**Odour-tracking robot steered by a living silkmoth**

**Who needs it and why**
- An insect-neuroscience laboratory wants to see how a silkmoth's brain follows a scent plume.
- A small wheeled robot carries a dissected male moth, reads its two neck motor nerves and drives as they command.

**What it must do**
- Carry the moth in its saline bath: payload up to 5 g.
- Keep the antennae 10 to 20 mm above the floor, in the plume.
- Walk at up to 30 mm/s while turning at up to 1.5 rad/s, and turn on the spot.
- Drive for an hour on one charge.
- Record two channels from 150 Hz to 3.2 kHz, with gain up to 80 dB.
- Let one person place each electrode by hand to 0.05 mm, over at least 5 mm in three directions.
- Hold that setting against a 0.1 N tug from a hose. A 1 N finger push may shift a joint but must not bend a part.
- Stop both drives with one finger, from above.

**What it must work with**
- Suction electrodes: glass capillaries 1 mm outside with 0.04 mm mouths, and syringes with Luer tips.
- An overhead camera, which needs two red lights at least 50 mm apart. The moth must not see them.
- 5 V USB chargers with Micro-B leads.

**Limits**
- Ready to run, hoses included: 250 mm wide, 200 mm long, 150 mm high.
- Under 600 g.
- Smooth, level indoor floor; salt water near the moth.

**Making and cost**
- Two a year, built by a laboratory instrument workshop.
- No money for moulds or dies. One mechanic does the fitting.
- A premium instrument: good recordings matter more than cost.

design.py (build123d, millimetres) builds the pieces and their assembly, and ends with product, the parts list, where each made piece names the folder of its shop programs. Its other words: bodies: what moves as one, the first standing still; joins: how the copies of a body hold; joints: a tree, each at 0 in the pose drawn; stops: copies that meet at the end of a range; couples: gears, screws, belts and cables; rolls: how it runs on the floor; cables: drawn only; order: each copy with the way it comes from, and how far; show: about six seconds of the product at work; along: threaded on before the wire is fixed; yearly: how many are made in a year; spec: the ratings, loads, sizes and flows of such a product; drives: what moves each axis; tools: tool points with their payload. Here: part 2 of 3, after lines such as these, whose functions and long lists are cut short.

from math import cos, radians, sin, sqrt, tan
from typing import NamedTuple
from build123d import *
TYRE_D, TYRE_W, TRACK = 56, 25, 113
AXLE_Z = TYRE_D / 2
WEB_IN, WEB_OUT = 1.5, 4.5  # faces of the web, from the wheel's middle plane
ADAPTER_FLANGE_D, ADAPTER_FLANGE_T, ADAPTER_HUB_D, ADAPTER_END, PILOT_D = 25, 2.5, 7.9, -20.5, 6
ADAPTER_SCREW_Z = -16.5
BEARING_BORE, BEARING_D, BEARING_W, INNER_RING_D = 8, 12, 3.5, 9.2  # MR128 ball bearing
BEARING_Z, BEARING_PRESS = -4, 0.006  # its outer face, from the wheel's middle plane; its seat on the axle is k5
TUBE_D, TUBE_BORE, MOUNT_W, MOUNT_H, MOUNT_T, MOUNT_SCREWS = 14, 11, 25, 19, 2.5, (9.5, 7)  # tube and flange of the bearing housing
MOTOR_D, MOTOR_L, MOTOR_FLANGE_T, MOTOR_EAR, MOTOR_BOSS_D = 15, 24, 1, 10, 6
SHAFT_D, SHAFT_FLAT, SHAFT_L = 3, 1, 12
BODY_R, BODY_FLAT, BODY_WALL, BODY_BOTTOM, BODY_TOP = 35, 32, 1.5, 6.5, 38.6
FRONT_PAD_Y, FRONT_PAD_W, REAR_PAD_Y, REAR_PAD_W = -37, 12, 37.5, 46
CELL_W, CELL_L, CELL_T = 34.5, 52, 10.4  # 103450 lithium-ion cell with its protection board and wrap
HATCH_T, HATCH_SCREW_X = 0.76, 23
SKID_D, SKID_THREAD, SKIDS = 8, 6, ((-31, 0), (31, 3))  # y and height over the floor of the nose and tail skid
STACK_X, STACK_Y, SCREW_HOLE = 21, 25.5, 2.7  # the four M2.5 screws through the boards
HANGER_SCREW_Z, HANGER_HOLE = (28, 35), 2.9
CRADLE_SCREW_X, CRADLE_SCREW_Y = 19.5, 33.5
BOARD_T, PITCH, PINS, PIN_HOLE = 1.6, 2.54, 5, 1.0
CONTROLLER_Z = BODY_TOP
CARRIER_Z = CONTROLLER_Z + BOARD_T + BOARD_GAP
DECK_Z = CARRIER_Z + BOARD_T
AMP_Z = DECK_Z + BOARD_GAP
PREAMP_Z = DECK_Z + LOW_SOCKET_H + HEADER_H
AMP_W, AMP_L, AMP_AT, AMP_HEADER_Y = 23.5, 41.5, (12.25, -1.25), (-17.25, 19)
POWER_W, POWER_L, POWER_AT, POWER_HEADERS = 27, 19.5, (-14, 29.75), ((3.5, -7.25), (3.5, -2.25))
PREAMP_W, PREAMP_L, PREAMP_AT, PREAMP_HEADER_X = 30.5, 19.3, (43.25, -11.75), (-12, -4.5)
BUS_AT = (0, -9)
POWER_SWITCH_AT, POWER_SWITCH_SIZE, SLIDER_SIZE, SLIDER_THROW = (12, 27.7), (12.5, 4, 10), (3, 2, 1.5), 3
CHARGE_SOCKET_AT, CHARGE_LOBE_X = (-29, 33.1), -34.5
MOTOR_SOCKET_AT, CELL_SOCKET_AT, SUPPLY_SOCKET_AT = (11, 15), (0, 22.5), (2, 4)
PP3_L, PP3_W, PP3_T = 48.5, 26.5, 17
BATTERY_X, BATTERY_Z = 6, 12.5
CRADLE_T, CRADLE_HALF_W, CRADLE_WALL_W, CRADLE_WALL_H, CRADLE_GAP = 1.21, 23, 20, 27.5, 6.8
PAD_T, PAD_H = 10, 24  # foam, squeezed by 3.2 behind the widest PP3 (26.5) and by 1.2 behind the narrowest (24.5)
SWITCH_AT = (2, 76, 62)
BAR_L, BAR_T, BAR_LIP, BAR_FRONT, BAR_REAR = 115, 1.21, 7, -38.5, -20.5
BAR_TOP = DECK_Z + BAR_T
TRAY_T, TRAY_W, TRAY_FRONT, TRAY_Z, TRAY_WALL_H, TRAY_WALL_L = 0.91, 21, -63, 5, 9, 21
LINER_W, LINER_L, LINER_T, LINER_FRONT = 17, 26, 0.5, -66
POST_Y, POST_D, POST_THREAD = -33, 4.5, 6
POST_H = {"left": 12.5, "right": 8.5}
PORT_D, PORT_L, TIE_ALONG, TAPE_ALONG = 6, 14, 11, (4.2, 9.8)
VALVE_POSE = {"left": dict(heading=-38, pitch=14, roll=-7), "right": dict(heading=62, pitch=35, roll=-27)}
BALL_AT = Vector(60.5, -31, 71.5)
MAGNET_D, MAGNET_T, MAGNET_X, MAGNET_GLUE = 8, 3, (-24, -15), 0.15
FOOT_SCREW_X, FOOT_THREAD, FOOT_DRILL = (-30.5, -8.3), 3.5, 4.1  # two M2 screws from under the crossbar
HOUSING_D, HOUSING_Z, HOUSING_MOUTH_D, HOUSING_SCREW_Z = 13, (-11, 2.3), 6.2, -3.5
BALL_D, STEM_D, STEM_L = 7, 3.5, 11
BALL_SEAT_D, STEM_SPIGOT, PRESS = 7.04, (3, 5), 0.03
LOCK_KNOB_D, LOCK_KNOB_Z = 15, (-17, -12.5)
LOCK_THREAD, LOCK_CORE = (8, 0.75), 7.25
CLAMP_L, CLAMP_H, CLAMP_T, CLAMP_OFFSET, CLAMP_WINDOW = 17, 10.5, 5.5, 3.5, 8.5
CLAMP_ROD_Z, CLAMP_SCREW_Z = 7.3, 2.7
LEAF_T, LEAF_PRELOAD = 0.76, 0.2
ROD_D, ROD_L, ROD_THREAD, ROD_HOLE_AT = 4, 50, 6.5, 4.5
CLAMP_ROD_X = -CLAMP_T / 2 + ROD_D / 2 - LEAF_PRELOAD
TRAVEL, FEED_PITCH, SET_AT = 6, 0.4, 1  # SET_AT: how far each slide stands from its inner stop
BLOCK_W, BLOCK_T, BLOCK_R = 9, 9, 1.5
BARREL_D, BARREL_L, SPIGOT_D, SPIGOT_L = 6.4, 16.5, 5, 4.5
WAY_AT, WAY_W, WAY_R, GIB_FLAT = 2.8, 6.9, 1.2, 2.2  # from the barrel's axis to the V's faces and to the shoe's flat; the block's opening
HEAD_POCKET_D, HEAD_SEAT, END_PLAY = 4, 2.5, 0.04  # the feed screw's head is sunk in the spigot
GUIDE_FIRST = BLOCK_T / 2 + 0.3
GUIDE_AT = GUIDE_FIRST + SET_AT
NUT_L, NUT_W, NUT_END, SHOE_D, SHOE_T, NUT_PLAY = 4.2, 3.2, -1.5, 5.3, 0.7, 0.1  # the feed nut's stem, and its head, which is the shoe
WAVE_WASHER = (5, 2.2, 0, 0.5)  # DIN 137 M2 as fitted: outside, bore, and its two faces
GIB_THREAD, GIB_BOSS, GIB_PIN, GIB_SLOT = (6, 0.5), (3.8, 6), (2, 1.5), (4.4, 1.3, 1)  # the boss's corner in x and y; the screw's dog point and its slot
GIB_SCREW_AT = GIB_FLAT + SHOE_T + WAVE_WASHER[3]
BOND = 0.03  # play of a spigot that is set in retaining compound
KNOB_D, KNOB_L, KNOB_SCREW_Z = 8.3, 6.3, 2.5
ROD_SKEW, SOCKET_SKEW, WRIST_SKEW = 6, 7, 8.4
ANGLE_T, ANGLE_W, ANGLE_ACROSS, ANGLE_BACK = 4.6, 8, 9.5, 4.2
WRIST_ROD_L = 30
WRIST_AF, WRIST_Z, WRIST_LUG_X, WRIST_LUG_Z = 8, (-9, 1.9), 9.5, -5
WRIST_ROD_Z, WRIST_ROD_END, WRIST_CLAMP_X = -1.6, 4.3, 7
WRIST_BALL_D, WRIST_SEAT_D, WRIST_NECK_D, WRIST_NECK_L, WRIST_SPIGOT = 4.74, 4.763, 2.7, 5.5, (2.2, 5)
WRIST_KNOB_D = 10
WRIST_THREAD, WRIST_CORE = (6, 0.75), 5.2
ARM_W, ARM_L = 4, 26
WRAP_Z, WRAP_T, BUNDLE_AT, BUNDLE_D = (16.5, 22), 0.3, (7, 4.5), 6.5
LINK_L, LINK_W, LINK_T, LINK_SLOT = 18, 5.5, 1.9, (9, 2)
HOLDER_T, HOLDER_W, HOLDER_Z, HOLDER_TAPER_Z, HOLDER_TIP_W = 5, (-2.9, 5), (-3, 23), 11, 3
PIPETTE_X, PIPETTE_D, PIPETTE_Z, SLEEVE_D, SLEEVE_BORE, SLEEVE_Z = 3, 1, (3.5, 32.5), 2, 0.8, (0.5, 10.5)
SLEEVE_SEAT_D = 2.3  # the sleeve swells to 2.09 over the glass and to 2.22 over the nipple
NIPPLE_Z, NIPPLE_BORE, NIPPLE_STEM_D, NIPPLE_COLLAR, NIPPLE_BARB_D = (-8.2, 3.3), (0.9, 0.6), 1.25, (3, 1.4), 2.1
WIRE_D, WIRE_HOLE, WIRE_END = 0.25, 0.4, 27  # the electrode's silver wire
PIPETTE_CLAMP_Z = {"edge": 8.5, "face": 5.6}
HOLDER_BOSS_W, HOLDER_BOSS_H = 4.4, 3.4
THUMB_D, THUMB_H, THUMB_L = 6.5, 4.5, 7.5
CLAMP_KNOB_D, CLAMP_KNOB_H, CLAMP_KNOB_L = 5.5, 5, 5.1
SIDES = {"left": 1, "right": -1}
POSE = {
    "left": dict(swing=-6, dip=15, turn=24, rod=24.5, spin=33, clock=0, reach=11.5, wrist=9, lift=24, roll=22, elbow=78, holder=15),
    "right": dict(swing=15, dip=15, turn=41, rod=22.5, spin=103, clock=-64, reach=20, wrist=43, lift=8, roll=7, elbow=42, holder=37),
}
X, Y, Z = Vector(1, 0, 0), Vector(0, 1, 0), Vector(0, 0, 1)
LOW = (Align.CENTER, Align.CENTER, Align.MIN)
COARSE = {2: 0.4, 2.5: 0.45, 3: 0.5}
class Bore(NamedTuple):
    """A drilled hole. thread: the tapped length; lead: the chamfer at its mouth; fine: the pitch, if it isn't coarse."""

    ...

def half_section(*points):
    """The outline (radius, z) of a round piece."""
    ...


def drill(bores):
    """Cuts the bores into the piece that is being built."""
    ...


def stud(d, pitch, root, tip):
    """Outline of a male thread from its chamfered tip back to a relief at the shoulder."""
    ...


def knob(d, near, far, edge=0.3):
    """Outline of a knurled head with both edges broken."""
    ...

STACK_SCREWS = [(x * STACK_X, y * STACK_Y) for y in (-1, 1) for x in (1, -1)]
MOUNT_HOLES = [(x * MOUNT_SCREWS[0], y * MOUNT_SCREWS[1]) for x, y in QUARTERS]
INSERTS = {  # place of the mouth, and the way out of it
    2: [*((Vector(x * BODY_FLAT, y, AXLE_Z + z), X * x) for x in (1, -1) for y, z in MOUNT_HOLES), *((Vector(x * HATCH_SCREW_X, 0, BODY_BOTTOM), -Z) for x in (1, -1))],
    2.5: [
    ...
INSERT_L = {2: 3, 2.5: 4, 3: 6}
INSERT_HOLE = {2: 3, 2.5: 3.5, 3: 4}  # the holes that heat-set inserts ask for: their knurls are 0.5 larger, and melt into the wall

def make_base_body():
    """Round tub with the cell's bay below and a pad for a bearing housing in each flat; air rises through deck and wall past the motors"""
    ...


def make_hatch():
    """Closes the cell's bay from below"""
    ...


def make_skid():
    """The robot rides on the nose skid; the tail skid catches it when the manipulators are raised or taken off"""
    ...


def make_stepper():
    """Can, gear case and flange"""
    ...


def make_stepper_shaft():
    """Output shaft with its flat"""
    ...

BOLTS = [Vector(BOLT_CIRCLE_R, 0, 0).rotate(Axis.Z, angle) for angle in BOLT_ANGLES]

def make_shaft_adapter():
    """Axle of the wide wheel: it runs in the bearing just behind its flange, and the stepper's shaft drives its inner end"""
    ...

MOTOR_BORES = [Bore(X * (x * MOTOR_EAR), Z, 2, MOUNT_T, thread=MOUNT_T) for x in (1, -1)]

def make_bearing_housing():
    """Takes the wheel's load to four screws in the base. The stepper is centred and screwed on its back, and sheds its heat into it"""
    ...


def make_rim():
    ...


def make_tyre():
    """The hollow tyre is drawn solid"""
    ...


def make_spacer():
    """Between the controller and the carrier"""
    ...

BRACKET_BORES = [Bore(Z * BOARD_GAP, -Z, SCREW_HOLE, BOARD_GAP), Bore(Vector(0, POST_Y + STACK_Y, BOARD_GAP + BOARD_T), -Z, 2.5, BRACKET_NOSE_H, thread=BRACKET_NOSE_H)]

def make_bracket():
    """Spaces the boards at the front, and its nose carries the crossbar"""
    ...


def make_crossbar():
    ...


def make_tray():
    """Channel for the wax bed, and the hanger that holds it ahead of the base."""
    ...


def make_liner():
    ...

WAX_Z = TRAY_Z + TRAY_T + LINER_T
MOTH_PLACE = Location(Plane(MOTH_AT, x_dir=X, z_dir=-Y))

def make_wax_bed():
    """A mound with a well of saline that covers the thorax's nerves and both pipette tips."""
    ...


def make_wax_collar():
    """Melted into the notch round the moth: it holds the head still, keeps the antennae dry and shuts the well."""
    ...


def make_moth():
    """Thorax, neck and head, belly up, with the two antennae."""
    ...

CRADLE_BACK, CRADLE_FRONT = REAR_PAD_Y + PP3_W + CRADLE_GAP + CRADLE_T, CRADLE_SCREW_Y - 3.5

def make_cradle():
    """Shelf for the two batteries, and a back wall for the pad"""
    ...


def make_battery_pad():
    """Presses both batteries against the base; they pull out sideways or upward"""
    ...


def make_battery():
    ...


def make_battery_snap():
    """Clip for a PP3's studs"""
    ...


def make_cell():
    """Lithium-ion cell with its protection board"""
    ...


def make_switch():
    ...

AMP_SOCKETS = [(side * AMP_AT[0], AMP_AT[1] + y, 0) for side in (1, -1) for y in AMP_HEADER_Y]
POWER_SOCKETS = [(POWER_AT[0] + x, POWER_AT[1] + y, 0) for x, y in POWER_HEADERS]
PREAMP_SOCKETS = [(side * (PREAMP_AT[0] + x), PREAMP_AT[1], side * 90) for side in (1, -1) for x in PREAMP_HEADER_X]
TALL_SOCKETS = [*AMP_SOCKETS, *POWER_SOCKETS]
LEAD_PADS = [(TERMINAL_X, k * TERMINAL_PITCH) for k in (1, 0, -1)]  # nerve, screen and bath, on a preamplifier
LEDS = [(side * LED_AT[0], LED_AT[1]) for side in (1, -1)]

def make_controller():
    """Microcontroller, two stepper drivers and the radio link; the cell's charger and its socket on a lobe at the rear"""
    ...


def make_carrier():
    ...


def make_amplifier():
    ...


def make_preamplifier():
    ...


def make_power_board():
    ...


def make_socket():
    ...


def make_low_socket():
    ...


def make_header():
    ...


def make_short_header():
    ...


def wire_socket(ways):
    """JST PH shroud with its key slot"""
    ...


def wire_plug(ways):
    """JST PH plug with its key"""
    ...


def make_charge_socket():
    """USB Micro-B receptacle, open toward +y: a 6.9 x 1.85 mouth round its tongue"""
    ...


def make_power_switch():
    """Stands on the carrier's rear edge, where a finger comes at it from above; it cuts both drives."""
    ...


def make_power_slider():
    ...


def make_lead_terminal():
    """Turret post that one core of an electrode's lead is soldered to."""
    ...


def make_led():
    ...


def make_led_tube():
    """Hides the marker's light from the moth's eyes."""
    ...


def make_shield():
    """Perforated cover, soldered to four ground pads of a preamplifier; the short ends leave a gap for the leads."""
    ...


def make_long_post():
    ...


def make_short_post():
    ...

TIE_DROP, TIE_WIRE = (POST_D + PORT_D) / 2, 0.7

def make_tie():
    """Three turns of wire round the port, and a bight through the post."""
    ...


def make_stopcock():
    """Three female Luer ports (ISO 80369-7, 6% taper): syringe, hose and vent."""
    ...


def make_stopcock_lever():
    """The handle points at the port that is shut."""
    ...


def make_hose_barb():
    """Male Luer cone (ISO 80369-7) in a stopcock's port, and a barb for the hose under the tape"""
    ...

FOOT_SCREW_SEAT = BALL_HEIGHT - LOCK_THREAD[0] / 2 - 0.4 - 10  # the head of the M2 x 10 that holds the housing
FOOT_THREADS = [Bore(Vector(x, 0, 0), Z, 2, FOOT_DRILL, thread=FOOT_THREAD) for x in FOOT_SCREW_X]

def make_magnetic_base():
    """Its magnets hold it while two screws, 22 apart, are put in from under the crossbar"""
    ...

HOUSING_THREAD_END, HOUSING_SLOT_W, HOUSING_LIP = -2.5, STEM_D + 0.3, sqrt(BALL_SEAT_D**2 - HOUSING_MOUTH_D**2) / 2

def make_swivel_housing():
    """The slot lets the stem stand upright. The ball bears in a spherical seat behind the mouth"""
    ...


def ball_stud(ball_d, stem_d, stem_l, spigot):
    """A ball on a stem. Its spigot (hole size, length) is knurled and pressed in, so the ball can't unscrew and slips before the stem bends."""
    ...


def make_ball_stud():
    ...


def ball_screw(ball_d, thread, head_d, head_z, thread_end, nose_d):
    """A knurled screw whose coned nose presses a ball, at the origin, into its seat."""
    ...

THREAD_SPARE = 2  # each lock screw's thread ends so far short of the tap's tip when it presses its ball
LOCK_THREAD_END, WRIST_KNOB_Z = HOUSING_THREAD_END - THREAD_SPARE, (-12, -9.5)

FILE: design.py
def make_lock_knob():
    return ball_screw(BALL_D, LOCK_THREAD, LOCK_KNOB_D, LOCK_KNOB_Z, LOCK_THREAD_END, 6.5)


CLAMP_GROOVE_W = ROD_D + 0.06
CLAMP_BORES = [Bore(Vector(0, 0, 0), Z, STEM_SPIGOT[0], CLAMP_ROD_Z, ream=True), Bore(Vector(CLAMP_T / 2, CLAMP_OFFSET, CLAMP_SCREW_Z), -X, 2, CLAMP_T, thread=CLAMP_T, lead=0.5)]
CLAMP_WINDOW_Z = CLAMP_ROD_Z - 2.6


def make_rod_clamp():
    """Sits on the ball stud's spigot. The rod lies in the groove in its back, under the leaf."""
    with BuildPart() as part:
        with BuildSketch(Plane.YZ):
            with Locations((CLAMP_OFFSET, CLAMP_H / 2)):
                Rectangle(CLAMP_L, CLAMP_H)
            with Locations((CLAMP_OFFSET + 2, CLAMP_WINDOW_Z + CLAMP_H / 2)):
                RectangleRounded(CLAMP_WINDOW - 2, CLAMP_H, 1.1, mode=Mode.SUBTRACT)
        extrude(amount=CLAMP_T / 2, both=True)
        with Locations((CLAMP_ROD_X - ROD_D / 2, CLAMP_OFFSET, CLAMP_ROD_Z)):
            Box(2 * ROD_D, CLAMP_L, CLAMP_GROOVE_W, mode=Mode.SUBTRACT)
        drill(CLAMP_BORES)
    return part.part


def make_leaf():
    """Bridges from the clamp's edge to the rod. Its screw, at the origin, sets the friction: 0.1 N m gives 90 N on the rod."""
    with BuildPart() as part:
        with BuildSketch():
            with Locations((CLAMP_H / 2 - CLAMP_SCREW_Z + 0.75, 0)):
                RectangleRounded(CLAMP_H + 1.5, CLAMP_L - 3, 1.5)
            Circle(1.1, mode=Mode.SUBTRACT)
        extrude(amount=LEAF_T)
    return part.part


ROD_BORES = [Bore(Vector(ROD_D / 2, 0, -ROD_HOLE_AT), -X, 1.6, ROD_D)]


def make_rod():
    """The cross hole takes a tommy bar for screwing it home."""
    r = ROD_D / 2
    with BuildPart() as part:
        revolve(half_section(*stud(3, 0.5, 0, ROD_THREAD), (r, 0), (r, 0.3 - ROD_L), (r - 0.3, -ROD_L), (0, -ROD_L)), Axis.Z)
        drill(ROD_BORES)
    return part.part


GIB_BORE = Bore(Y * GIB_BOSS[1], -Y, GIB_THREAD[0], GIB_BOSS[1] - GIB_FLAT + 0.3, thread=GIB_BOSS[1] - GIB_FLAT + 0.3, fine=GIB_THREAD[1])
BLOCK_ACROSS = BLOCK_W / 2 + GIB_BOSS[1]
ROD_BLOCK_BORES = [GIB_BORE, Bore(Vector(ROD_SKEW, -BLOCK_W / 2, 0), Y, 3, BLOCK_ACROSS, thread=BLOCK_ACROSS)]
SLIDE_BLOCK_BORES = [GIB_BORE, Bore(Vector(SOCKET_SKEW, -BLOCK_W / 2, 0), Y, SPIGOT_D, BLOCK_ACROSS, ream=True, lead=0.3)]
CARRIAGE_END = WRIST_SKEW + 5
CARRIAGE_BORES = [GIB_BORE, Bore(Vector(WRIST_SKEW, -BLOCK_W / 2, 0), Y, ROD_D + 0.03, BLOCK_ACROSS, ream=True, lead=0.3), Bore(X * CARRIAGE_END, -X, 2, 4, thread=4)]
WAY_APEX = WAY_AT * sqrt(2)


def ways():
    """The opening of a guide block: a right-angled V that the barrel's flats run on; its other sides stand clear"""
    half, top = WAY_W / 2, GIB_FLAT + 0.1
    with BuildSketch() as opening:
        Polygon((0, -WAY_APEX), (half, half - WAY_APEX), (half, top), (-half, top), (-half, half - WAY_APEX), align=None)
        fillet(opening.vertices(), WAY_R)
    return opening.sketch


def guide_block(end, nose_r, end_r, bores):
    """Slides on a barrel along z. The gib screw in its boss presses the barrel toward -y with 40 N, which leaves no play:
    the greased V lifts only at 90 N mm of twist or 180 N mm of rock, which is over 1 N at the pipette"""
    half, (boss_x, boss_y) = BLOCK_W / 2, GIB_BOSS
    corners = {(-half, -half): nose_r, (end, -half): end_r, (end, half): end_r, (boss_x + boss_y - half, half): 1.6, (boss_x, boss_y): BLOCK_R, (-half, boss_y): BLOCK_R}
    with BuildPart() as part:
        with BuildSketch() as outline:
            Polygon(*corners, align=None)
            for corner, radius in corners.items():
                fillet(outline.vertices().sort_by_distance(corner)[0], radius)
            add(ways(), mode=Mode.SUBTRACT)
        extrude(amount=BLOCK_T / 2, both=True)
        drill(bores)
    return part.part


def make_rod_block():
    return guide_block(ROD_SKEW + 3.3, BLOCK_R, 0.5, ROD_BLOCK_BORES)


def make_slide_block():
    return guide_block(SOCKET_SKEW + 3.8, BLOCK_R, 0.5, SLIDE_BLOCK_BORES)


def make_carriage():
    return guide_block(CARRIAGE_END, 4, BLOCK_R, CARRIAGE_BORES)


BARREL_SLOT_W, BARREL_SLOT_FLOOR = NUT_W + NUT_PLAY, NUT_END - NUT_PLAY
BARREL_END_BORES = [Bore(Z * -SPIGOT_L, Z, d, SPIGOT_L + end) for d, end in ((2.2, BARREL_L), (HEAD_POCKET_D, -HEAD_SEAT))]


def make_barrel():
    """Guide of one fine slide, from its shoulder: two flats for the V and one for the shoe. The ends of its slot stop the nut"""
    r, spigot = BARREL_D / 2, (SPIGOT_D - BOND) / 2
    with BuildPart() as part:
        revolve(half_section((0, -SPIGOT_L), (spigot - 0.15, -SPIGOT_L), (spigot, 0.4 - SPIGOT_L), (spigot, 0), (r, 0), (r, BARREL_L - 0.3), (r - 0.3, BARREL_L), (0, BARREL_L)), Axis.Z)
        drill(BARREL_END_BORES)
        with BuildSketch():
            for angle, flat_at in ((225, WAY_AT), (315, WAY_AT), (90, GIB_FLAT)):
                with PolarLocations(flat_at + 1, 1, angle):
                    Rectangle(2, BARREL_D)
        extrude(amount=BARREL_L, mode=Mode.SUBTRACT)
        with BuildSketch(Plane.XZ.offset(-BARREL_SLOT_FLOOR)):
            with Locations((0, GUIDE_FIRST + TRAVEL / 2)):
                SlotOverall(TRAVEL + NUT_L, BARREL_SLOT_W, rotation=90)
        extrude(amount=-BARREL_D, mode=Mode.SUBTRACT)
    return part.part


NUT_THREAD = Bore(X * (NUT_L / 2), -X, 2, NUT_L, thread=NUT_L)
SHOE_PILOT = Bore(Z * (GIB_FLAT + SHOE_T), -Z, GIB_PIN[0], 1.3)


def make_feed_nut():
    """Nut and gib in one, put in dry: its head seats on the barrel's flat and its stem keys in the slot, so its thread lines up with the feed screw"""
    with BuildPart() as part:
        with BuildSketch(Plane.XY.offset(NUT_END)):
            SlotOverall(NUT_L, NUT_W)
        extrude(amount=GIB_FLAT - NUT_END)
        with Locations((0, 0, GIB_FLAT)):
            Cylinder(SHOE_D / 2, SHOE_T, align=LOW)
        drill([NUT_THREAD, SHOE_PILOT])
    return part.part


GIB_SCREW_L = GIB_BOSS[1] - GIB_SCREW_AT


def make_gib_screw():
    """Screwed in flush, it loads the wave washer on the shoe; its dog point centres the washer and ties the nut to the block"""
    pin, tip = (GIB_PIN[0] - 0.06) / 2, -GIB_PIN[1]
    with BuildPart() as part:
        revolve(half_section((0, tip), (pin - 0.2, tip), (pin, tip + 0.2), (pin, 0), *knob(GIB_THREAD[0], 0, GIB_SCREW_L), (0, GIB_SCREW_L)), Axis.Z)
        with BuildSketch(Plane.XY.offset(GIB_SCREW_L)):
            SlotOverall(*GIB_SLOT[:2])
        extrude(amount=-GIB_SLOT[2], mode=Mode.SUBTRACT)
    return part.part


KNOB_END_BORES = [Bore(Z * KNOB_L, -Z, 5, 1.2), Bore(Z * KNOB_L, -Z, 2, KNOB_L, thread=KNOB_L)]
KNOB_BORES = [Bore(Vector(KNOB_D / 2, 0, KNOB_SCREW_Z), -X, 2, KNOB_D / 2, thread=KNOB_D / 2)]


def make_feed_knob():
    with BuildPart() as part:
        revolve(half_section((0, 0), *knob(KNOB_D, 0, KNOB_L), (0, KNOB_L)), Axis.Z)
        drill(KNOB_END_BORES + KNOB_BORES)
    return part.part


ANGLE_BORES = [Bore(Vector(0, 0, 0), X, SPIGOT_D, ANGLE_T, ream=True, lead=0.3), Bore(Vector(ANGLE_ACROSS, 0, -ANGLE_BACK), -Z, SPIGOT_D, ANGLE_T, ream=True, lead=0.3)]


def make_angle():
    """Joins the cross barrel (at the origin, along -x) to the feed barrel (along z)."""
    half, back = ANGLE_W / 2, -ANGLE_BACK - ANGLE_T
    with BuildPart() as part:
        with BuildSketch(Plane.XZ) as side:
            Polygon((0, half), (0, back), (ANGLE_ACROSS + half, back), (ANGLE_ACROSS + half, -ANGLE_BACK), (ANGLE_T, -ANGLE_BACK), (ANGLE_T, half), align=None)
            fillet([v for v in side.vertices() if abs(v.X - ANGLE_T) + abs(v.Y + ANGLE_BACK) < 0.01], 1.1)
            fillet([v for v in side.vertices() if abs(v.X) + abs(v.Y - back) < 0.01], BLOCK_R)
        extrude(amount=half, both=True)
        drill(ANGLE_BORES)
    return part.part


def make_wrist_rod():
    with BuildPart() as part:
        revolve(half_section((0, 0), *knob(ROD_D, 0, WRIST_ROD_L), (0, WRIST_ROD_L)), Axis.Z)
    return part.part


WRIST_MOUTH_D, WRIST_SLOT_W, WRIST_TAP_END, WRIST_DRILL_END = 4, WRIST_NECK_D + 1, -1.9, -0.7
WRIST_THREAD_END = WRIST_TAP_END - THREAD_SPARE
WRIST_BORES = [
    Bore(Vector(WRIST_LUG_X, 0, WRIST_ROD_Z), -X, ROD_D + 0.1, WRIST_LUG_X - WRIST_ROD_END, blind=True, lead=0.3),
    Bore(Vector(WRIST_CLAMP_X, WRIST_AF / 2, WRIST_ROD_Z), -Y, 2, WRIST_AF, thread=WRIST_AF),
]


def wrist_outline():
    """The hexagon and its lug, seen from above."""
    with BuildSketch() as outline:
        RegularPolygon(WRIST_AF / 2, 6, major_radius=False)
        Rectangle(WRIST_LUG_X, WRIST_AF, align=(Align.MIN, Align.CENTER))
    return outline.sketch


def make_wrist_housing():
    """Hexagon with a ball seat and a slot for the arm; its lug is clamped on the wrist rod."""
    bottom, top = WRIST_Z
    with BuildPart() as part:
        with BuildSketch(Plane.XY.offset(bottom)):
            RegularPolygon(WRIST_AF / 2, 6, major_radius=False)
        extrude(amount=top - bottom)
        extrude(Pos(0, 0, WRIST_LUG_Z) * wrist_outline(), amount=top - WRIST_LUG_Z)
        cone = (WRIST_CORE - WRIST_SEAT_D) / 2 * tan(radians(31))
        bore = [(WRIST_THREAD[0] / 2, bottom), (WRIST_THREAD[0] / 2, WRIST_TAP_END), (WRIST_CORE / 2, WRIST_TAP_END), (WRIST_CORE / 2, WRIST_DRILL_END), (WRIST_SEAT_D / 2, WRIST_DRILL_END + cone), (WRIST_SEAT_D / 2, 0)]
        revolve(half_section((0, bottom), *bore, (WRIST_MOUTH_D / 2, 0), (WRIST_MOUTH_D / 2, top), (0, top)), Axis.Z, mode=Mode.SUBTRACT)
        Sphere(WRIST_SEAT_D / 2, arc_size1=0, align=LOW, mode=Mode.SUBTRACT)
        with Locations((-WRIST_AF / 2, 0, -WRIST_SLOT_W / 2)):
            Box(WRIST_AF, WRIST_SLOT_W, WRIST_AF, align=LOW, mode=Mode.SUBTRACT)
        drill(WRIST_BORES)
    return part.part


def make_wrist_ball():
    return ball_stud(WRIST_BALL_D, WRIST_NECK_D, WRIST_NECK_L, WRIST_SPIGOT)


def make_wrist_screw():
    return ball_screw(WRIST_BALL_D, WRIST_THREAD, WRIST_KNOB_D, WRIST_KNOB_Z, WRIST_THREAD_END, 4.4)


ARM_END = ARM_L + 3
ARM_BORES = [Bore(Z * WRIST_NECK_L, Z, WRIST_SPIGOT[0], WRIST_SPIGOT[1] + 1, blind=True), Bore(Vector(0, ARM_W / 2, ARM_L), -Y, 2, ARM_W, thread=ARM_W)]


def make_arm():
    """Square bar, from the wrist ball's neck to the elbow."""
    with BuildPart() as part:
        with Locations((0, 0, WRIST_NECK_L)):
            Box(ARM_W, ARM_W, ARM_END - WRIST_NECK_L, align=LOW)
        drill(ARM_BORES)
    return part.part


def make_tape_wrap():
    """Binds hose and lead to the arm, and takes their pull off the pipette."""
    with BuildSketch() as bound:
        Rectangle(ARM_W, ARM_W)
        with Locations(BUNDLE_AT):
            Circle(BUNDLE_D / 2)
        make_hull()
    with BuildPart() as part:
        with BuildSketch(Plane.XY.offset(WRAP_Z[0])):
            offset(bound.sketch, WRAP_T)
            add(bound.sketch, mode=Mode.SUBTRACT)
        extrude(amount=WRAP_Z[1] - WRAP_Z[0])
    return part.part


LINK_BORES = [Bore(Vector(x, 0, LINK_T), -Z, 2.1, LINK_T) for x in (0, LINK_L)]


def make_link():
    with BuildPart() as part:
        with BuildSketch():
            with Locations((LINK_L / 2, 0)):
                SlotCenterToCenter(LINK_L, LINK_W)
                SlotOverall(*LINK_SLOT, mode=Mode.SUBTRACT)
        extrude(amount=LINK_T)
        drill(LINK_BORES)
    return part.part


def thumb_screw(head_d, head_h, length):
    """Knurled head above z = 0, M2 thread below."""
    with BuildPart() as part:
        revolve(half_section(*stud(2, COARSE[2], 0, -length), *knob(head_d, 0, head_h), (0, head_h)), Axis.Z)
    return part.part


def make_thumb_screw():
    return thumb_screw(THUMB_D, THUMB_H, THUMB_L)


def make_clamp_screw():
    """In the holder its head seats when its tip has squeezed the sleeve's wall by nearly half, 0.3 short of the glass."""
    return thumb_screw(CLAMP_KNOB_D, CLAMP_KNOB_H, CLAMP_KNOB_L)


HOLDER_HINGE = Bore(Y * (HOLDER_T / 2), -Y, 2, HOLDER_T, thread=HOLDER_T)
PIPETTE_BORES = [
    Bore(Vector(PIPETTE_X, 0, HOLDER_Z[1]), -Z, PIPETTE_D + 0.15, HOLDER_Z[1] - SLEEVE_Z[1], lead=0.3),
    Bore(Vector(PIPETTE_X, 0, HOLDER_Z[0]), Z, SLEEVE_SEAT_D, SLEEVE_Z[1] - HOLDER_Z[0], blind=True),
]
EDGE_CLAMP = Bore(Vector(HOLDER_W[0], 0, PIPETTE_CLAMP_Z["edge"]), X, 2, HOLDER_W[1] - HOLDER_W[0], thread=HOLDER_W[1] - HOLDER_W[0])
FACE_CLAMP = Bore(Vector(PIPETTE_X, -HOLDER_T / 2 - HOLDER_BOSS_H, PIPETTE_CLAMP_Z["face"]), Y, 2, HOLDER_T + HOLDER_BOSS_H, thread=HOLDER_T + HOLDER_BOSS_H)


def holder_blank():
    """Clear finger on the link's hinge."""
    (outer, inner), (top, tip), half = HOLDER_W, HOLDER_Z, HOLDER_TIP_W / 2
    with BuildPart() as part:
        with BuildSketch(Plane.XZ):
            Polygon((outer, top), (inner, top), (inner, HOLDER_TAPER_Z), (PIPETTE_X + half, tip), (PIPETTE_X - half, tip), (outer, HOLDER_TAPER_Z), align=None)
        extrude(amount=HOLDER_T / 2, both=True)
    return part.part


def make_left_holder():
    """A screw from its edge pinches the pipette's sleeve."""
    with BuildPart() as part:
        add(holder_blank())
        drill([HOLDER_HINGE, EDGE_CLAMP, *PIPETTE_BORES])
    return part.part


def make_right_holder():
    """A screw through the boss on its back pinches the pipette's sleeve."""
    with BuildPart() as part:
        add(holder_blank())
        with Locations((HOLDER_W[1] - HOLDER_BOSS_W / 2, -(HOLDER_T + HOLDER_BOSS_H) / 2, PIPETTE_CLAMP_Z["face"])):
            Box(HOLDER_BOSS_W, HOLDER_BOSS_H, HOLDER_BOSS_W)
        drill([HOLDER_HINGE, FACE_CLAMP, *PIPETTE_BORES])
    return part.part


WIRE_Z = HOLDER_Z[0] - NIPPLE_COLLAR[1] / 2
NIPPLE_BORES = [Bore(Z * NIPPLE_Z[0], Z, NIPPLE_BORE[0], 7, blind=True), Bore(Z * NIPPLE_Z[1], -Z, NIPPLE_BORE[1], 4.6)]
WIRE_BORE = Bore(Vector(NIPPLE_COLLAR[0] / 2, 0, WIRE_Z), -X, WIRE_HOLE, NIPPLE_COLLAR[0] / 2)


def make_hose_nipple():
    """Barb for the 1.6 bore of the hose, collar with the wire's hole, shank that is cemented in the holder, and stem for the sleeve"""
    (rear, front), stem, shank, collar = NIPPLE_Z, NIPPLE_STEM_D / 2, SLEEVE_SEAT_D / 2 - BOND, NIPPLE_COLLAR[0] / 2
    seat, neck, barb = HOLDER_Z[0], HOLDER_Z[0] - NIPPLE_COLLAR[1], NIPPLE_BARB_D / 2
    with BuildPart() as part:
        hose_end = [(0, rear), (0.8, rear), (barb, neck - 1.6), (barb, neck - 1.3), (0.8, neck - 1.3), (0.8, neck), (collar, neck)]
        revolve(half_section(*hose_end, (collar, seat), (shank, seat), (shank, SLEEVE_Z[0]), (stem, SLEEVE_Z[0]), (stem, front), (0, front)), Axis.Z)
        drill([*NIPPLE_BORES, WIRE_BORE])
    return part.part


def make_electrode_wire():
    """Potted with epoxy in the nipple's collar, so that it crosses no joint of the suction line; the pipette is threaded over it."""
    with BuildPart() as part:
        with BuildLine() as run:
            FilletPolyline((NIPPLE_COLLAR[0] / 2 + 1, 0, WIRE_Z), (0, 0, WIRE_Z), (0, 0, WIRE_END), radius=0.3)
        with BuildSketch(Plane(run.line @ 0, z_dir=run.line % 0)):
            Circle(WIRE_D / 2)
        sweep(path=run.line)
    return part.part


def make_sleeve():
    """Gasket, stretched over the nipple's stem; the pipette's fire-polished blunt end is pushed into it from the front."""
    with BuildPart() as part:
        with Locations((0, 0, SLEEVE_Z[0])):
            Cylinder(SLEEVE_D / 2, SLEEVE_Z[1] - SLEEVE_Z[0], align=LOW)
        Hole(SLEEVE_BORE / 2)
    return part.part


def make_pipette():
    """1 mm capillary, pulled to a 40 micrometre mouth; the last of the taper is cut short"""
    (top, tip), r = PIPETTE_Z, PIPETTE_D / 2
    with BuildPart() as part:
        revolve(half_section((0.3, top), (r, top), (r, tip - 4), (0.12, tip), (0.05, tip), (0.3, tip - 4)), Axis.Z)
    return part.part


# ---------------------------------------------------------------- standard parts


def pan_screw(d, length):
    """ISO 7045"""
    head, high = {2: (4, 1.6), 2.5: (5, 2.1), 3: (5.6, 2.4)}[d]
    with BuildPart() as part:
        revolve(half_section((0, -length), (0.38 * d, -length), (d / 2, 0.12 * d - length), (d / 2, 0), (head / 2, 0), (head / 2, 0.45 * high), (0.43 * head, 0.8 * high), (0.29 * head, high), (0, high)), Axis.Z)
        with BuildSketch(Plane.XY.offset(high)):
            Rectangle(0.55 * head, 0.13 * head)
            Rectangle(0.13 * head, 0.55 * head)
        extrude(amount=-0.55 * high, mode=Mode.SUBTRACT)
    return part.part


def set_screw(d, length):
    """ISO 4026"""
    with BuildPart() as part:
        revolve(half_section((0, -length), (0.38 * d, -length), (d / 2, 0.12 * d - length), (d / 2, 0), (0, 0)), Axis.Z)
        with BuildSketch():
            RegularPolygon({2: 0.45, 3: 0.75}[d], 6, major_radius=False)
        extrude(amount=-0.4 * length, mode=Mode.SUBTRACT)
    return part.part


def make_feed_screw():
    """ISO 4762 M2 x 25, threaded to the head: the nut runs on what is the plain shank of the usual screw."""
    with BuildPart() as part:
        revolve(half_section((0, -25), (0.76, -25), (1, -24.76), (1, 0), (1.9, 0), (1.9, 1.8), (1.7, 2), (0, 2)), Axis.Z)
        with BuildSketch(Plane.XY.offset(2)):
            RegularPolygon(0.75, 6, major_radius=False)
        extrude(amount=-1.1, mode=Mode.SUBTRACT)
    return part.part


def make_nut():
    """ISO 4032 M3"""
    with BuildPart() as part:
        with BuildSketch():
            RegularPolygon(2.75, 6, major_radius=False)
        extrude(amount=2.4)
        revolve(half_section((1.5, 0), *knob(6.4, 0, 2.4, 0.4), (1.5, 2.4)), Axis.Z, mode=Mode.INTERSECT)
    return part.part


def ring(outside, bore, low, high):
    with BuildPart() as part:
        revolve(half_section((bore / 2, low), (outside / 2, low), (outside / 2, high), (bore / 2, high)), Axis.Z)
    return part.part


def insert(d):
    """Drawn to the hole that it is melted into, without the knurl that lies in the nylon"""
    return ring(INSERT_HOLE[d], d, -INSERT_L[d], 0)


def make_magnet():
    with BuildPart() as part:
        revolve(half_section((0, 0), *knob(MAGNET_D, 0, MAGNET_T, 0.2), (0, MAGNET_T)), Axis.Z)
    return part.part


# ---------------------------------------------------------------- where everything stands


def at(origin, z=Z, x=None):
    return Location(Plane(origin, z_dir=z) if x is None else Plane(origin, x_dir=x, z_dir=z))


def turned(vector, about, angle):
    return vector.rotate(Axis((0, 0, 0), about), angle)


def axes(place):
    """Origin, x, y and z of a place."""
    plane = Plane(place)
    return plane.origin, plane.x_dir, plane.y_dir, plane.z_dir


def manipulator(name):
    """The places of one manipulator's pieces, from the crossbar out to the pipette. Directions are worked out on the left and reflected."""
    side, pose = SIDES[name], POSE[name]

    def put(origin, z, x=None):
        return at(*(Vector(side * v.X, v.Y, v.Z) for v in (origin, z, x) if v is not None))

    def put_block(origin, x, y):
        return put(origin, x.cross(y) * side, x)

    foot = Vector(BALL_AT.X, BALL_AT.Y, BAR_TOP)
    stem = turned(turned(X, Y, pose["dip"]), Z, pose["swing"])
    ahead = turned(turned(-Y, Z, pose["swing"]), stem, pose["turn"])
    face = ahead.cross(stem)
    clamp = BALL_AT + stem * STEM_L
    middle = clamp + ahead * (side * CLAMP_OFFSET)
    leaf = middle + stem * CLAMP_SCREW_Z - face * (CLAMP_T / 2)
    grip = middle + stem * CLAMP_ROD_Z + face * CLAMP_ROD_X
    rod = grip + ahead * pose["rod"]

    across, down = turned(stem, ahead, pose["spin"]) * side, turned(-face, ahead, pose["spin"])
    rod_block = rod + ahead * (BLOCK_W / 2) + across * (side * ROD_SKEW)
    slide_block = rod_block - down * (GUIDE_AT + BLOCK_W / 2) + ahead * SOCKET_SKEW
    angle = slide_block - across * GUIDE_AT
    carriage = angle - across * ANGLE_ACROSS + ahead * (GUIDE_AT - ANGLE_BACK)
    up, inward = turned(-down, ahead, pose["clock"]), turned(-across, ahead, pose["clock"]) * side
    slides = ((rod_block, down, across, ahead), (slide_block, across, ahead, -down), (carriage, ahead, up, inward * side))  # guide, ways to the knob, away from its set screw and to the gib

    wrist_rod = carriage + up * WRIST_SKEW + inward * pose["reach"]
    upright = turned(up, inward, pose["wrist"])
    forward = upright.cross(inward)
    wrist = wrist_rod + inward * WRIST_ROD_END - upright * WRIST_ROD_Z
    arm = turned(inward, forward, -pose["lift"])
    hinge = turned(-forward, arm, pose["roll"])
    elbow = wrist + arm * ARM_L + hinge * (ARM_W / 2)
    link = turned(arm, hinge, -pose["elbow"])
    knuckle = elbow + link * LINK_L
    finger = turned(link, hinge, -pose["holder"])
    holder, inner = knuckle - hinge * (HOLDER_T / 2), hinge.cross(finger)
    pipette = holder + inner * PIPETTE_X
    pinch, pinch_z = (-inner, PIPETTE_CLAMP_Z["edge"]) if side > 0 else (hinge, PIPETTE_CLAMP_Z["face"])
    return {
        "Magnetic base": [put(foot, Z, X)],
        "Magnet": [put(foot + X * x, Z) for x in MAGNET_X],
        "Foot screw": [put(foot + Vector(x, 0, -BAR_T), -Z) for x in FOOT_SCREW_X],
        "Housing screw": [put(foot + Vector(HOUSING_SCREW_Z, 0, FOOT_SCREW_SEAT), -Z)],
        "Swivel housing": [put(BALL_AT, X, Z)],
        "Lock knob": [put(BALL_AT, X, Z)],
        "Ball stud": [put(BALL_AT, stem, face)],
        "Rod clamp": [put(clamp, stem, face)],
        "Leaf": [put(leaf, -face, stem)],
        "Leaf screw": [put(leaf - face * LEAF_T, -face)],
        "Rod": [put(rod, ahead, turned(face, ahead, pose["spin"] * (side > 0) / 3))],
        "Rod block": [put_block(rod_block, -across * side, ahead)],
        "Slide block": [put_block(slide_block, -ahead, -down)],
        "Angle": [put(angle, ahead, -across)],
        "Carriage": [put_block(carriage, up, inward * side)],
        "Barrel": [put_block(guide - way * GUIDE_AT, gib.cross(way) * side, gib) for guide, way, _, gib in slides],
        "Feed nut": [put(guide, gib, way) for guide, way, _, gib in slides],
        "Gib washer": [put(guide + gib * (GIB_FLAT + SHOE_T), gib) for guide, *_, gib in slides],
        "Gib screw": [put(guide + gib * GIB_SCREW_AT, gib, way) for guide, way, _, gib in slides],
        "Feed screw": [put(guide - way * (GUIDE_AT + HEAD_SEAT), -way) for guide, way, *_ in slides],
        "Feed knob": [put(guide + way * (BARREL_L - GUIDE_AT + END_PLAY), way, -x) for guide, way, x, _ in slides],
        "Knob set screw": [put(guide + way * (BARREL_L - GUIDE_AT + END_PLAY + KNOB_SCREW_Z) - x * 4, -x) for guide, way, x, _ in slides],
        "Carriage set screw": [put(carriage + up * (WRIST_SKEW + ROD_D / 2 + 3), up)],
        "Wrist rod": [put(wrist_rod - inward * WRIST_ROD_L, inward)],
        "Wrist housing": [put(wrist, upright, -inward)],
        "Wrist screw": [put(wrist, upright)],
        "Wrist ball": [put(wrist, arm)],
        "Arm": [put(wrist, arm, hinge.cross(arm))],
        "Tape wrap": [put(wrist, arm, hinge.cross(arm))],
        "Link": [put(elbow, hinge, link)],
        "Pivot washer": [put(pivot + hinge * LINK_T, hinge) for pivot in (elbow, knuckle)],
        "Thumb screw": [put(pivot + hinge * (LINK_T + WAVE_WASHER[3]), hinge) for pivot in (elbow, knuckle)],
        "Holder": [put(holder, finger, inner)],
        "Hose nipple": [put(pipette, finger, inner)],
        "Sleeve": [put(pipette, finger)],
        "Pipette": [put(pipette, finger)],
        "Clamp screw": [
            put(wrist_rod - inward * (WRIST_CLAMP_X - WRIST_ROD_END) - forward * (side * (ROD_D / 2 + CLAMP_KNOB_L)), -forward * side),
            put(pipette + finger * pinch_z + pinch * (SLEEVE_D / 2 - 0.1 + CLAMP_KNOB_L), pinch),
        ],
    }


def valve(name):
    """A stopcock lies across the dome of its post."""
    side, pose = SIDES[name], VALVE_POSE[name]
    post = Vector(side * STACK_X, POST_Y, BAR_TOP)
    heading, across = turned(Y, Z, pose["heading"]), turned(X, Z, pose["heading"])
    along, up = turned(heading, across, pose["pitch"]), turned(Z, across, pose["pitch"])
    tie = post + Z * (POST_H[name] - POST_D / 2) + up * TIE_DROP
    centre, plug = tie + along * TIE_ALONG, turned(up, along, pose["roll"])
    return {
        "Post": [at(post, Z, heading)],
        "Tie": [at(tie, up, along)],
        "Stopcock": [at(centre, plug, along * side)],
        "Stopcock lever": [at(centre, plug, along)],
        "Hose barb": [at(centre + along * PORT_L, along)],
        "Tape": [at(centre, port) for port in (along, -along if side > 0 else along.cross(plug))],
    }


def wheel(name):
    side = SIDES[name]
    hub, mount = at((side * TRACK / 2, 0, AXLE_Z), X * side, Y), Vector(side * BODY_FLAT, 0, AXLE_Z)
    motor = mount - X * (side * MOTOR_FLANGE_T)
    return {
        "Bearing housing": [at(mount, X * side, Y)],
        "Mount screw": [at(mount + Vector(side * MOUNT_T, y, z), X * side) for y, z in MOUNT_HOLES],
        "Stepper": [at(motor, X * side, Z)],
        "Stepper shaft": [at(motor, X * side, Y)],
        "Stepper screw": [at(motor + Y * (y * MOTOR_EAR), -X * side) for y in (1, -1)],
        "Wheel": [hub],
        "Bearing": [hub * at(Z * (BEARING_Z - BEARING_W))],
        "Adapter set screw": [hub * at((SHAFT_FLAT + 3, 0, ADAPTER_SCREW_Z), X)],
        "Hub screw": [hub * at(Z * WEB_OUT)],
        "Wheel bolt": [hub * at(bolt + Z * (WEB_IN - ADAPTER_FLANGE_T), -Z) for bolt in BOLTS],
        "Spring washer": [hub * at(bolt + Z * WEB_OUT) for bolt in BOLTS],
        "Wheel nut": [hub * at(bolt + Z * (WEB_OUT + 0.5)) for bolt in BOLTS],
    }


def flat(x, y, z, angle=0):
    return Location((x, y, z), (0, 0, angle))


PLACES = {}  # every copy's place, left side first
for name in SIDES:
    for piece, places in {**manipulator(name), **valve(name), **wheel(name)}.items():
        PLACES.setdefault(piece, []).extend(places)

PLACES |= {
    "Insert M2": [at(*place) for place in INSERTS[2]],
    "Insert M2.5": [at(*place) for place in INSERTS[2.5]],
    "Insert M3": [at(*place) for place in INSERTS[3]],
    "Skid": [Location(place) for place, _ in INSERTS[3]],
    "Hatch screw": [at((x * HATCH_SCREW_X, 0, BODY_BOTTOM - HATCH_T), -Z) for x in (1, -1)],
    "Hanger screw": [at((0, FRONT_PAD_Y - TRAY_T, z), -Y) for z in HANGER_SCREW_Z],
    "Cradle screw": [at((x * CRADLE_SCREW_X, CRADLE_SCREW_Y, BATTERY_Z - CRADLE_T), -Z) for x in (1, -1)],
    "Washer": [flat(x, y, BAR_TOP) for x, y in STACK_SCREWS[:2]],
    "Front stack screw": [flat(x, y, BAR_TOP + 0.5) for x, y in STACK_SCREWS[:2]],
    "Rear stack screw": [flat(x, y, DECK_Z) for x, y in STACK_SCREWS[2:]],
    "Bracket": [flat(x, y, CONTROLLER_Z + BOARD_T) for x, y in STACK_SCREWS[:2]],
    "Spacer": [flat(x, y, CONTROLLER_Z + BOARD_T) for x, y in STACK_SCREWS[2:]],
    "Amplifier": [flat(x * AMP_AT[0], AMP_AT[1], AMP_Z) for x in (1, -1)],
    "Preamplifier": [flat(x * PREAMP_AT[0], PREAMP_AT[1], PREAMP_Z, 90 - 90 * x) for x in (1, -1)],
    "Shield": [flat(x * PREAMP_AT[0], PREAMP_AT[1], PREAMP_Z + BOARD_T) for x in (1, -1)],
    "Lead terminal": [flat(side * (PREAMP_AT[0] + x), PREAMP_AT[1] + side * y, PREAMP_Z + BOARD_T) for side in (1, -1) for x, y in LEAD_PADS],
    "Power slider": [flat(POWER_SWITCH_AT[0] + SLIDER_THROW / 2, POWER_SWITCH_AT[1], DECK_Z + POWER_SWITCH_SIZE[2])],
    "Socket": [*(flat(x, y, DECK_Z, angle) for x, y, angle in TALL_SOCKETS), flat(*BUS_AT, CONTROLLER_Z + BOARD_T)],
    "Low socket": [flat(x, y, DECK_Z, angle) for x, y, angle in PREAMP_SOCKETS],
    "Header": [*(flat(x, y, AMP_Z) for x, y, _ in AMP_SOCKETS + POWER_SOCKETS), flat(*BUS_AT, CARRIER_Z)],
    "Short header": [flat(x, y, PREAMP_Z, 90) for x, y, _ in PREAMP_SOCKETS],
    "Motor socket": [at((x * MOTOR_SOCKET_AT[0], MOTOR_SOCKET_AT[1], CONTROLLER_Z), -Z, X) for x in (1, -1)],
    "Cell socket": [at((*CELL_SOCKET_AT, CONTROLLER_Z), -Z, X)],
    "Supply socket": [at((POWER_AT[0] + SUPPLY_SOCKET_AT[0], POWER_AT[1] + SUPPLY_SOCKET_AT[1], AMP_Z - 2.25), Y, X)],
    "LED": [flat(x, y, DECK_Z) for x, y in LEDS],
    "Battery": [flat(BATTERY_X, REAR_PAD_Y + PP3_W / 2, BATTERY_Z + (k + 0.5) * PP3_T) for k in (0, 1)],
    "Battery pad": [at((BATTERY_X, CRADLE_BACK - CRADLE_T, BATTERY_Z + CRADLE_WALL_H - PAD_H / 2), -Y, X)],
}


def copies(piece, shape):
    return [place * shape for place in PLACES[piece]]


if __name__ == "__main__":
    m2x4, m2_5x5, m2x3_set, wave_washer = pan_screw(2, 4), pan_screw(2.5, 5), set_screw(2, 3), ring(*WAVE_WASHER)
    assembly = Compound(children=[
        Location() * make_base_body(),  # Base body-1
        *copies("Insert M2", insert(2)),  # Insert M2
        *copies("Insert M2.5", insert(2.5)),  # Insert M2.5
        *copies("Insert M3", insert(3)),  # Insert M3
        flat(0, 0, BODY_BOTTOM + CELL_T / 2) * make_cell(),  # Cell-1
        flat(0, 0, BODY_BOTTOM - HATCH_T) * make_hatch(),  # Hatch-1
        *copies("Hatch screw", m2x4),  # Hatch screw
        *copies("Skid", make_skid()),  # Skid
        *copies("Bearing housing", make_bearing_housing()),  # Bearing housing
        *copies("Mount screw", pan_screw(2, 5)),  # Mount screw
        *copies("Bearing", ring(INNER_RING_D, BEARING_BORE, 0, BEARING_W)),  # Inner ring
        *copies("Bearing", ring(BEARING_D, INNER_RING_D + 0.1, 0, BEARING_W)),  # Outer ring
        *copies("Stepper", make_stepper()),  # Stepper
        *copies("Stepper shaft", make_stepper_shaft()),  # Stepper shaft
        *copies("Stepper screw", m2x4),  # Stepper screw
        *copies("Wheel", make_shaft_adapter()),  # Shaft adapter
        *copies("Adapter set screw", set_screw(3, 3)),  # Adapter set screw
        *copies("Wheel", make_rim()),  # Rim
        *copies("Wheel", make_tyre()),  # Tyre
        *copies("Hub screw", pan_screw(3, 6)),  # Hub screw
        *copies("Wheel bolt", pan_screw(3, 12)),  # Wheel bolt
        *copies("Spring washer", ring(7, 3.2, 0, 0.5)),  # Spring washer
        *copies("Wheel nut", make_nut()),  # Wheel nut
        flat(0, 0, CONTROLLER_Z) * make_controller(),  # Controller-1
        *copies("Motor socket", wire_socket(4)),  # Motor socket
        *copies("Motor socket", wire_plug(4)),  # Motor plug
        *copies("Cell socket", wire_socket(3)),  # Cell socket
        *copies("Cell socket", wire_plug(3)),  # Cell plug
        flat(*CHARGE_SOCKET_AT, CONTROLLER_Z + BOARD_T) * make_charge_socket(),  # Charge socket-1
        *copies("Bracket", make_bracket()),  # Bracket
        *copies("Spacer", make_spacer()),  # Spacer
        flat(0, 0, CARRIER_Z) * make_carrier(),  # Carrier-1
        *copies("Socket", make_socket()),  # Socket
        *copies("Low socket", make_low_socket()),  # Low socket
        *copies("Header", make_header()),  # Header
        *copies("Short header", make_short_header()),  # Short header
        flat(*POWER_SWITCH_AT, DECK_Z) * make_power_switch(),  # Power switch-1
        *copies("Power slider", make_power_slider()),  # Power slider
        *copies("LED", make_led()),  # LED
        *copies("LED", make_led_tube()),  # LED tube
        flat(0, 0, DECK_Z) * make_crossbar(),  # Crossbar-1
        *copies("Washer", ring(6, 2.7, 0, 0.5)),  # Washer
        *copies("Front stack screw", pan_screw(2.5, 20)),  # Front stack screw
        *copies("Rear stack screw", pan_screw(2.5, 18)),  # Rear stack screw
        *copies("Amplifier", make_amplifier()),  # Amplifier
        *copies("Preamplifier", make_preamplifier()),  # Preamplifier
        *copies("Lead terminal", make_lead_terminal()),  # Lead terminal
        *copies("Shield", make_shield()),  # Shield
        flat(*POWER_AT, AMP_Z) * make_power_board(),  # Power board-1
        *copies("Supply socket", wire_socket(3)),  # Supply socket
        *copies("Supply socket", wire_plug(3)),  # Supply plug
        Location() * make_cradle(),  # Cradle-1
        *copies("Cradle screw", m2_5x5),  # Cradle screw
        *copies("Battery", make_battery()),  # Battery
        *copies("Battery", make_battery_snap()),  # Battery snap
        *copies("Battery pad", make_battery_pad()),  # Battery pad
        Location(SWITCH_AT, (65, 30, -20)) * make_switch(),  # Switch-1
        Location() * make_tray(),  # Tray-1
        *copies("Hanger screw", m2_5x5),  # Hanger screw
        flat(0, LINER_FRONT + LINER_L / 2, TRAY_Z + TRAY_T) * make_liner(),  # Liner-1
        flat(0, 0, WAX_Z) * make_wax_bed(),  # Wax bed-1
        MOTH_PLACE * make_moth(),  # Moth-1
        flat(0, 0, WAX_Z) * make_wax_collar(),  # Wax collar-1
        PLACES["Post"][0] * make_long_post(),  # Long post-1
        PLACES["Post"][1] * make_short_post(),  # Short post-1
        *copies("Tie", make_tie()),  # Tie
        *copies("Stopcock", make_stopcock()),  # Stopcock
        *copies("Stopcock lever", make_stopcock_lever()),  # Stopcock lever
        *copies("Hose barb", make_hose_barb()),  # Hose barb
        *copies("Tape", ring(PORT_D + 1.2, PORT_D + 0.04, *TAPE_ALONG)),  # Tape
        *copies("Magnetic base", make_magnetic_base()),  # Magnetic base
        *copies("Magnet", make_magnet()),  # Magnet
        *copies("Foot screw", m2x4),  # Foot screw
        *copies("Housing screw", pan_screw(2, 10)),  # Housing screw
        *copies("Swivel housing", make_swivel_housing()),  # Swivel housing
        *copies("Lock knob", make_lock_knob()),  # Lock knob
        *copies("Ball stud", make_ball_stud()),  # Ball stud
        *copies("Rod clamp", make_rod_clamp()),  # Rod clamp
        *copies("Leaf", make_leaf()),  # Leaf
        *copies("Leaf screw", pan_screw(2, 6)),  # Leaf screw
        *copies("Rod", make_rod()),  # Rod
        *copies("Rod block", make_rod_block()),  # Rod block
        *copies("Slide block", make_slide_block()),  # Slide block
        *copies("Angle", make_angle()),  # Angle
        *copies("Carriage", make_carriage()),  # Carriage
        *copies("Barrel", make_barrel()),  # Barrel
        *copies("Feed nut", make_feed_nut()),  # Feed nut
        *copies("Gib washer", wave_washer),  # Gib washer
        *copies("Gib screw", make_gib_screw()),  # Gib screw
        *copies("Feed screw", make_feed_screw()),  # Feed screw
        *copies("Feed knob", make_feed_knob()),  # Feed knob
        *copies("Knob set screw", m2x3_set),  # Knob set screw
        *copies("Carriage set screw", m2x3_set),  # Carriage set screw
        *copies("Wrist rod", make_wrist_rod()),  # Wrist rod
        *copies("Wrist housing", make_wrist_housing()),  # Wrist housing
        *copies("Wrist screw", make_wrist_screw()),  # Wrist screw
        *copies("Wrist ball", make_wrist_ball()),  # Wrist ball
        *copies("Arm", make_arm()),  # Arm
        *copies("Tape wrap", make_tape_wrap()),  # Tape wrap
        *copies("Link", make_link()),  # Link
        *copies("Pivot washer", wave_washer),  # Pivot washer
        *copies("Thumb screw", make_thumb_screw()),  # Thumb screw
        PLACES["Holder"][0] * make_left_holder(),  # Left holder-1
        PLACES["Holder"][1] * make_right_holder(),  # Right holder-1
        *copies("Hose nipple", make_hose_nipple()),  # Hose nipple
        *copies("Hose nipple", make_electrode_wire()),  # Electrode wire
        *copies("Sleeve", make_sleeve()),  # Sleeve
        *copies("Pipette", make_pipette()),  # Pipette
        *copies("Clamp screw", make_clamp_screw()),  # Clamp screw
    ])


# ---------------------------------------------------------------- the product


def tapped(*bores):
    return [{"male": False, "d": b.d, "pitch": b.pitch, "from": b.at, "to": b.at + b.along * b.thread} for b in bores if b.thread]


def thread(d, pitch, start, end, male=True):
    return [{"male": male, "d": d, "pitch": pitch, "from": Z * start, "to": Z * end}]


def made(name, material, finish, **more):
    return {name: {"folder": name.lower().replace(" ", "_"), "material": material, "finish": finish, **more}}


def bought(name, what, finish=None, grams=None, **more):
    return {name: {"bought": what, **{key: value for key, value in dict(finish=finish, grams=grams).items() if value}, **more}}


ALUMINIUM, SHEET, STAINLESS, BRASS, ACETAL = "aluminium 6061-T6", "aluminium 5052-H32", "stainless steel 303", "brass C360", "acetal (POM)"
BLACK = "#1c1c1f anodised aluminium"
TAN, BROWN, COPPERY = "#b3a78c", "#96804f", "#b99a80"  # laminate under clear lacquer
STEPPER = "geared stepper motor PG15S, 20 steps, 50:1, 3.6 V 0.2 A a phase"
BEARING, POWER_SWITCH = "ball bearing MR128ZZ 8 x 12 x 3.5", "upright slide switch, 30 V 0.3 A"
STOPCOCK = "three-way Luer stopcock"
pieces = {
    **made("Base body", "PA12", "dark grey plastic"),
    **made("Hatch", SHEET, "aluminium"),
    **made("Skid", ACETAL, "white plastic", threads=thread(3, 0.5, 0, SKID_THREAD)),
    **made("Shaft adapter", ALUMINIUM, "aluminium"),
    **made("Bearing housing", ALUMINIUM, "aluminium", threads=tapped(*MOTOR_BORES)),
    **made("Rim", "PA12", "white plastic"),
    **made("Bracket", ALUMINIUM, "aluminium", threads=tapped(*BRACKET_BORES)),
    **made("Spacer", ALUMINIUM, "aluminium"),
    **made("Crossbar", "stainless steel 430", "stainless steel"),
    **made("Tray", SHEET, "anodised aluminium"),
    **made("Liner", "polyester (PET)", "white plastic"),
    **made("Wax bed", "resin", "#3b368f plastic"),
    **made("Cradle", SHEET, "aluminium"),
    **made("Battery pad", "foam", "black foam"),
    **made("Controller", "FR4", "green plastic"),
    **made("Carrier", "FR4", f"{BROWN} plastic"),
    **made("Amplifier", "FR4", f"{TAN} plastic"),
    **made("Preamplifier", "FR4", f"{TAN} plastic"),
    **made("Power board", "FR4", f"{COPPERY} plastic"),
    **made("Shield", "brass C260", "tin"),
    **made("LED tube", "acrylic", "black plastic"),
    **made("Long post", STAINLESS, "stainless steel", threads=thread(2.5, 0.45, 0, -POST_THREAD)),
    **made("Short post", STAINLESS, "stainless steel", threads=thread(2.5, 0.45, 0, -POST_THREAD)),
    **made("Magnetic base", ALUMINIUM, "aluminium", threads=tapped(*FOOT_THREADS)),
    **made("Swivel housing", ALUMINIUM, "anodised aluminium", threads=thread(*LOCK_THREAD, HOUSING_Z[0], HOUSING_THREAD_END, male=False)),
    **made("Lock knob", ALUMINIUM, "aluminium", threads=thread(*LOCK_THREAD, LOCK_KNOB_Z[1], LOCK_THREAD_END)),
    **made("Ball stud", BRASS, "chrome"),
    **made("Rod clamp", ALUMINIUM, BLACK, threads=tapped(*CLAMP_BORES)),
    **made("Leaf", "stainless spring steel 301", "stainless steel", flexible=True),
    **made("Rod", STAINLESS, "stainless steel", threads=thread(3, 0.5, 0, ROD_THREAD)),
    **made("Rod block", ALUMINIUM, BLACK, threads=tapped(*ROD_BLOCK_BORES)),
    **made("Slide block", ALUMINIUM, BLACK, threads=tapped(*SLIDE_BLOCK_BORES)),
    **made("Angle", ALUMINIUM, BLACK),
    **made("Carriage", ALUMINIUM, BLACK, threads=tapped(*CARRIAGE_BORES)),
    **made("Barrel", ALUMINIUM, BLACK),
    **made("Feed nut", BRASS, "brass"),
    **made("Gib screw", STAINLESS, "blackened steel", threads=thread(*GIB_THREAD, 0, GIB_SCREW_L)),
    **made("Feed knob", ALUMINIUM, "aluminium"),
    **made("Wrist rod", STAINLESS, "stainless steel"),
    **made("Wrist housing", BRASS, "chrome", threads=tapped(*WRIST_BORES) + thread(*WRIST_THREAD, WRIST_Z[0], WRIST_TAP_END, male=False)),
    **made("Wrist screw", STAINLESS, "stainless steel", threads=thread(*WRIST_THREAD, WRIST_KNOB_Z[1], WRIST_THREAD_END)),
    **made("Wrist ball", STAINLESS, "stainless steel"),
    **made("Arm", ALUMINIUM, "aluminium", threads=tapped(*ARM_BORES)),
    **made("Link", SHEET, BLACK),
    **made("Thumb screw", STAINLESS, "stainless steel", threads=thread(2, 0.4, 0, -THUMB_L)),
    **made("Clamp screw", STAINLESS, "stainless steel", threads=thread(2, 0.4, 0, -CLAMP_KNOB_L)),
    **made("Left holder", "acrylic", "clear", threads=tapped(HOLDER_HINGE, EDGE_CLAMP)),
    **made("Right holder", "acrylic", "clear", threads=tapped(HOLDER_HINGE, FACE_CLAMP)),
    **made("Hose nipple", STAINLESS, "stainless steel"),
    **bought("Stepper", STEPPER, "zinc steel", 13),
    **bought("Stepper shaft", STEPPER, "steel", 1),
    **bought("Inner ring", BEARING, "steel", 0.35),
    **bought("Outer ring", BEARING, "steel", 0.65),
    **bought("Tyre", "model sports tyre 56 x 25, hollow", "black rubber", 16, material="rubber"),
    **bought("Cell", "lithium-ion cell 103450, 3.7 V 1400 mAh, with protection board and thermistor", "#3f63a8 plastic", 33),
    **bought("Battery", "NiMH battery 6HR61 (PP3), 8.4 V 170 mAh", "#e07a1e plastic", 39),
    **bought("Battery snap", "PP3 battery snap with leads", "#b9bcc2 plastic", 1.5),
    **bought("Switch", "miniature two-pole in-line slide switch, 30 V 0.3 A", "#b3241f plastic", 1),
    **bought("Power switch", POWER_SWITCH, "black plastic", 0.7),
    **bought("Power slider", POWER_SWITCH, "#e6e0cc plastic", 0.05),
    **bought("Charge socket", "USB Micro-B socket, 5 V 0.5 A", "stainless steel", 0.25),
    **bought("Lead terminal", "turret solder terminal for a 1 mm hole", "brass", 0.05, material="brass"),
    **bought("Socket", "socket strip 1 x 5, 2.54 mm, 8.5 high", "black plastic", 0.4),
    **bought("Low socket", "socket strip 1 x 5, 2.54 mm, 3 high", "black plastic", 0.2),
    **bought("Header", "pin header 1 x 5, 2.54 mm, pins 6 long", "black plastic", 0.25),
    **bought("Short header", "pin header 1 x 5, 2.54 mm, pins 2.5 long", "black plastic", 0.2),
    **bought("Motor socket", "JST PH socket B4B", "white plastic", 0.3),
    **bought("Motor plug", "JST PH plug PHR-4", "white plastic", 0.2),
    **bought("Cell socket", "JST PH socket B3B", "white plastic", 0.3),
    **bought("Cell plug", "JST PH plug PHR-3", "white plastic", 0.2),
    **bought("Supply socket", "JST PH socket S3B, side entry", "black plastic", 0.3),
    **bought("Supply plug", "JST PH plug PHR-3", "black plastic", 0.2),
    **bought("LED", "red marker LED 5 mm, 2 V 10 mA, on 10 mm legs", "#8e1420 plastic", 0.3),
    **bought("Stopcock", STOPCOCK, "clear", 1.2, material="PC"),
    **bought("Stopcock lever", STOPCOCK, "#aedccb plastic", 1, material="HDPE"),
    **bought("Tie", "black tie wire 0.7 mm", "blackened steel", 0.2, flexible=True),
    **bought("Tape", "PVC insulating tape, three turns", "black plastic", 0.1, flexible=True),
    **bought("Tape wrap", "PVC insulating tape, two turns", "black plastic", 0.1, flexible=True),
    **bought("Hose barb", "male Luer to 1.6 mm hose barb", "clear", 0.2, material="PP"),
    **bought("Sleeve", "silicone tube 2 x 0.8", "clear", 0.05, material="silicone"),
    **bought("Pipette", "pulled glass pipette 1 mm", "clear", 0.05, material="glass"),
    **bought("Electrode wire", "chlorided silver wire 0.25 mm", "silver", 0.015, flexible=True),
    **bought("Wax collar", "blue dental wax", "#3b368f plastic", 0.02),
    **bought("Moth", "male silkmoth, head and thorax", "#b48c52 plastic", 0.2, prop=True),
    **bought("Magnet", "MAGNET 8x3"),
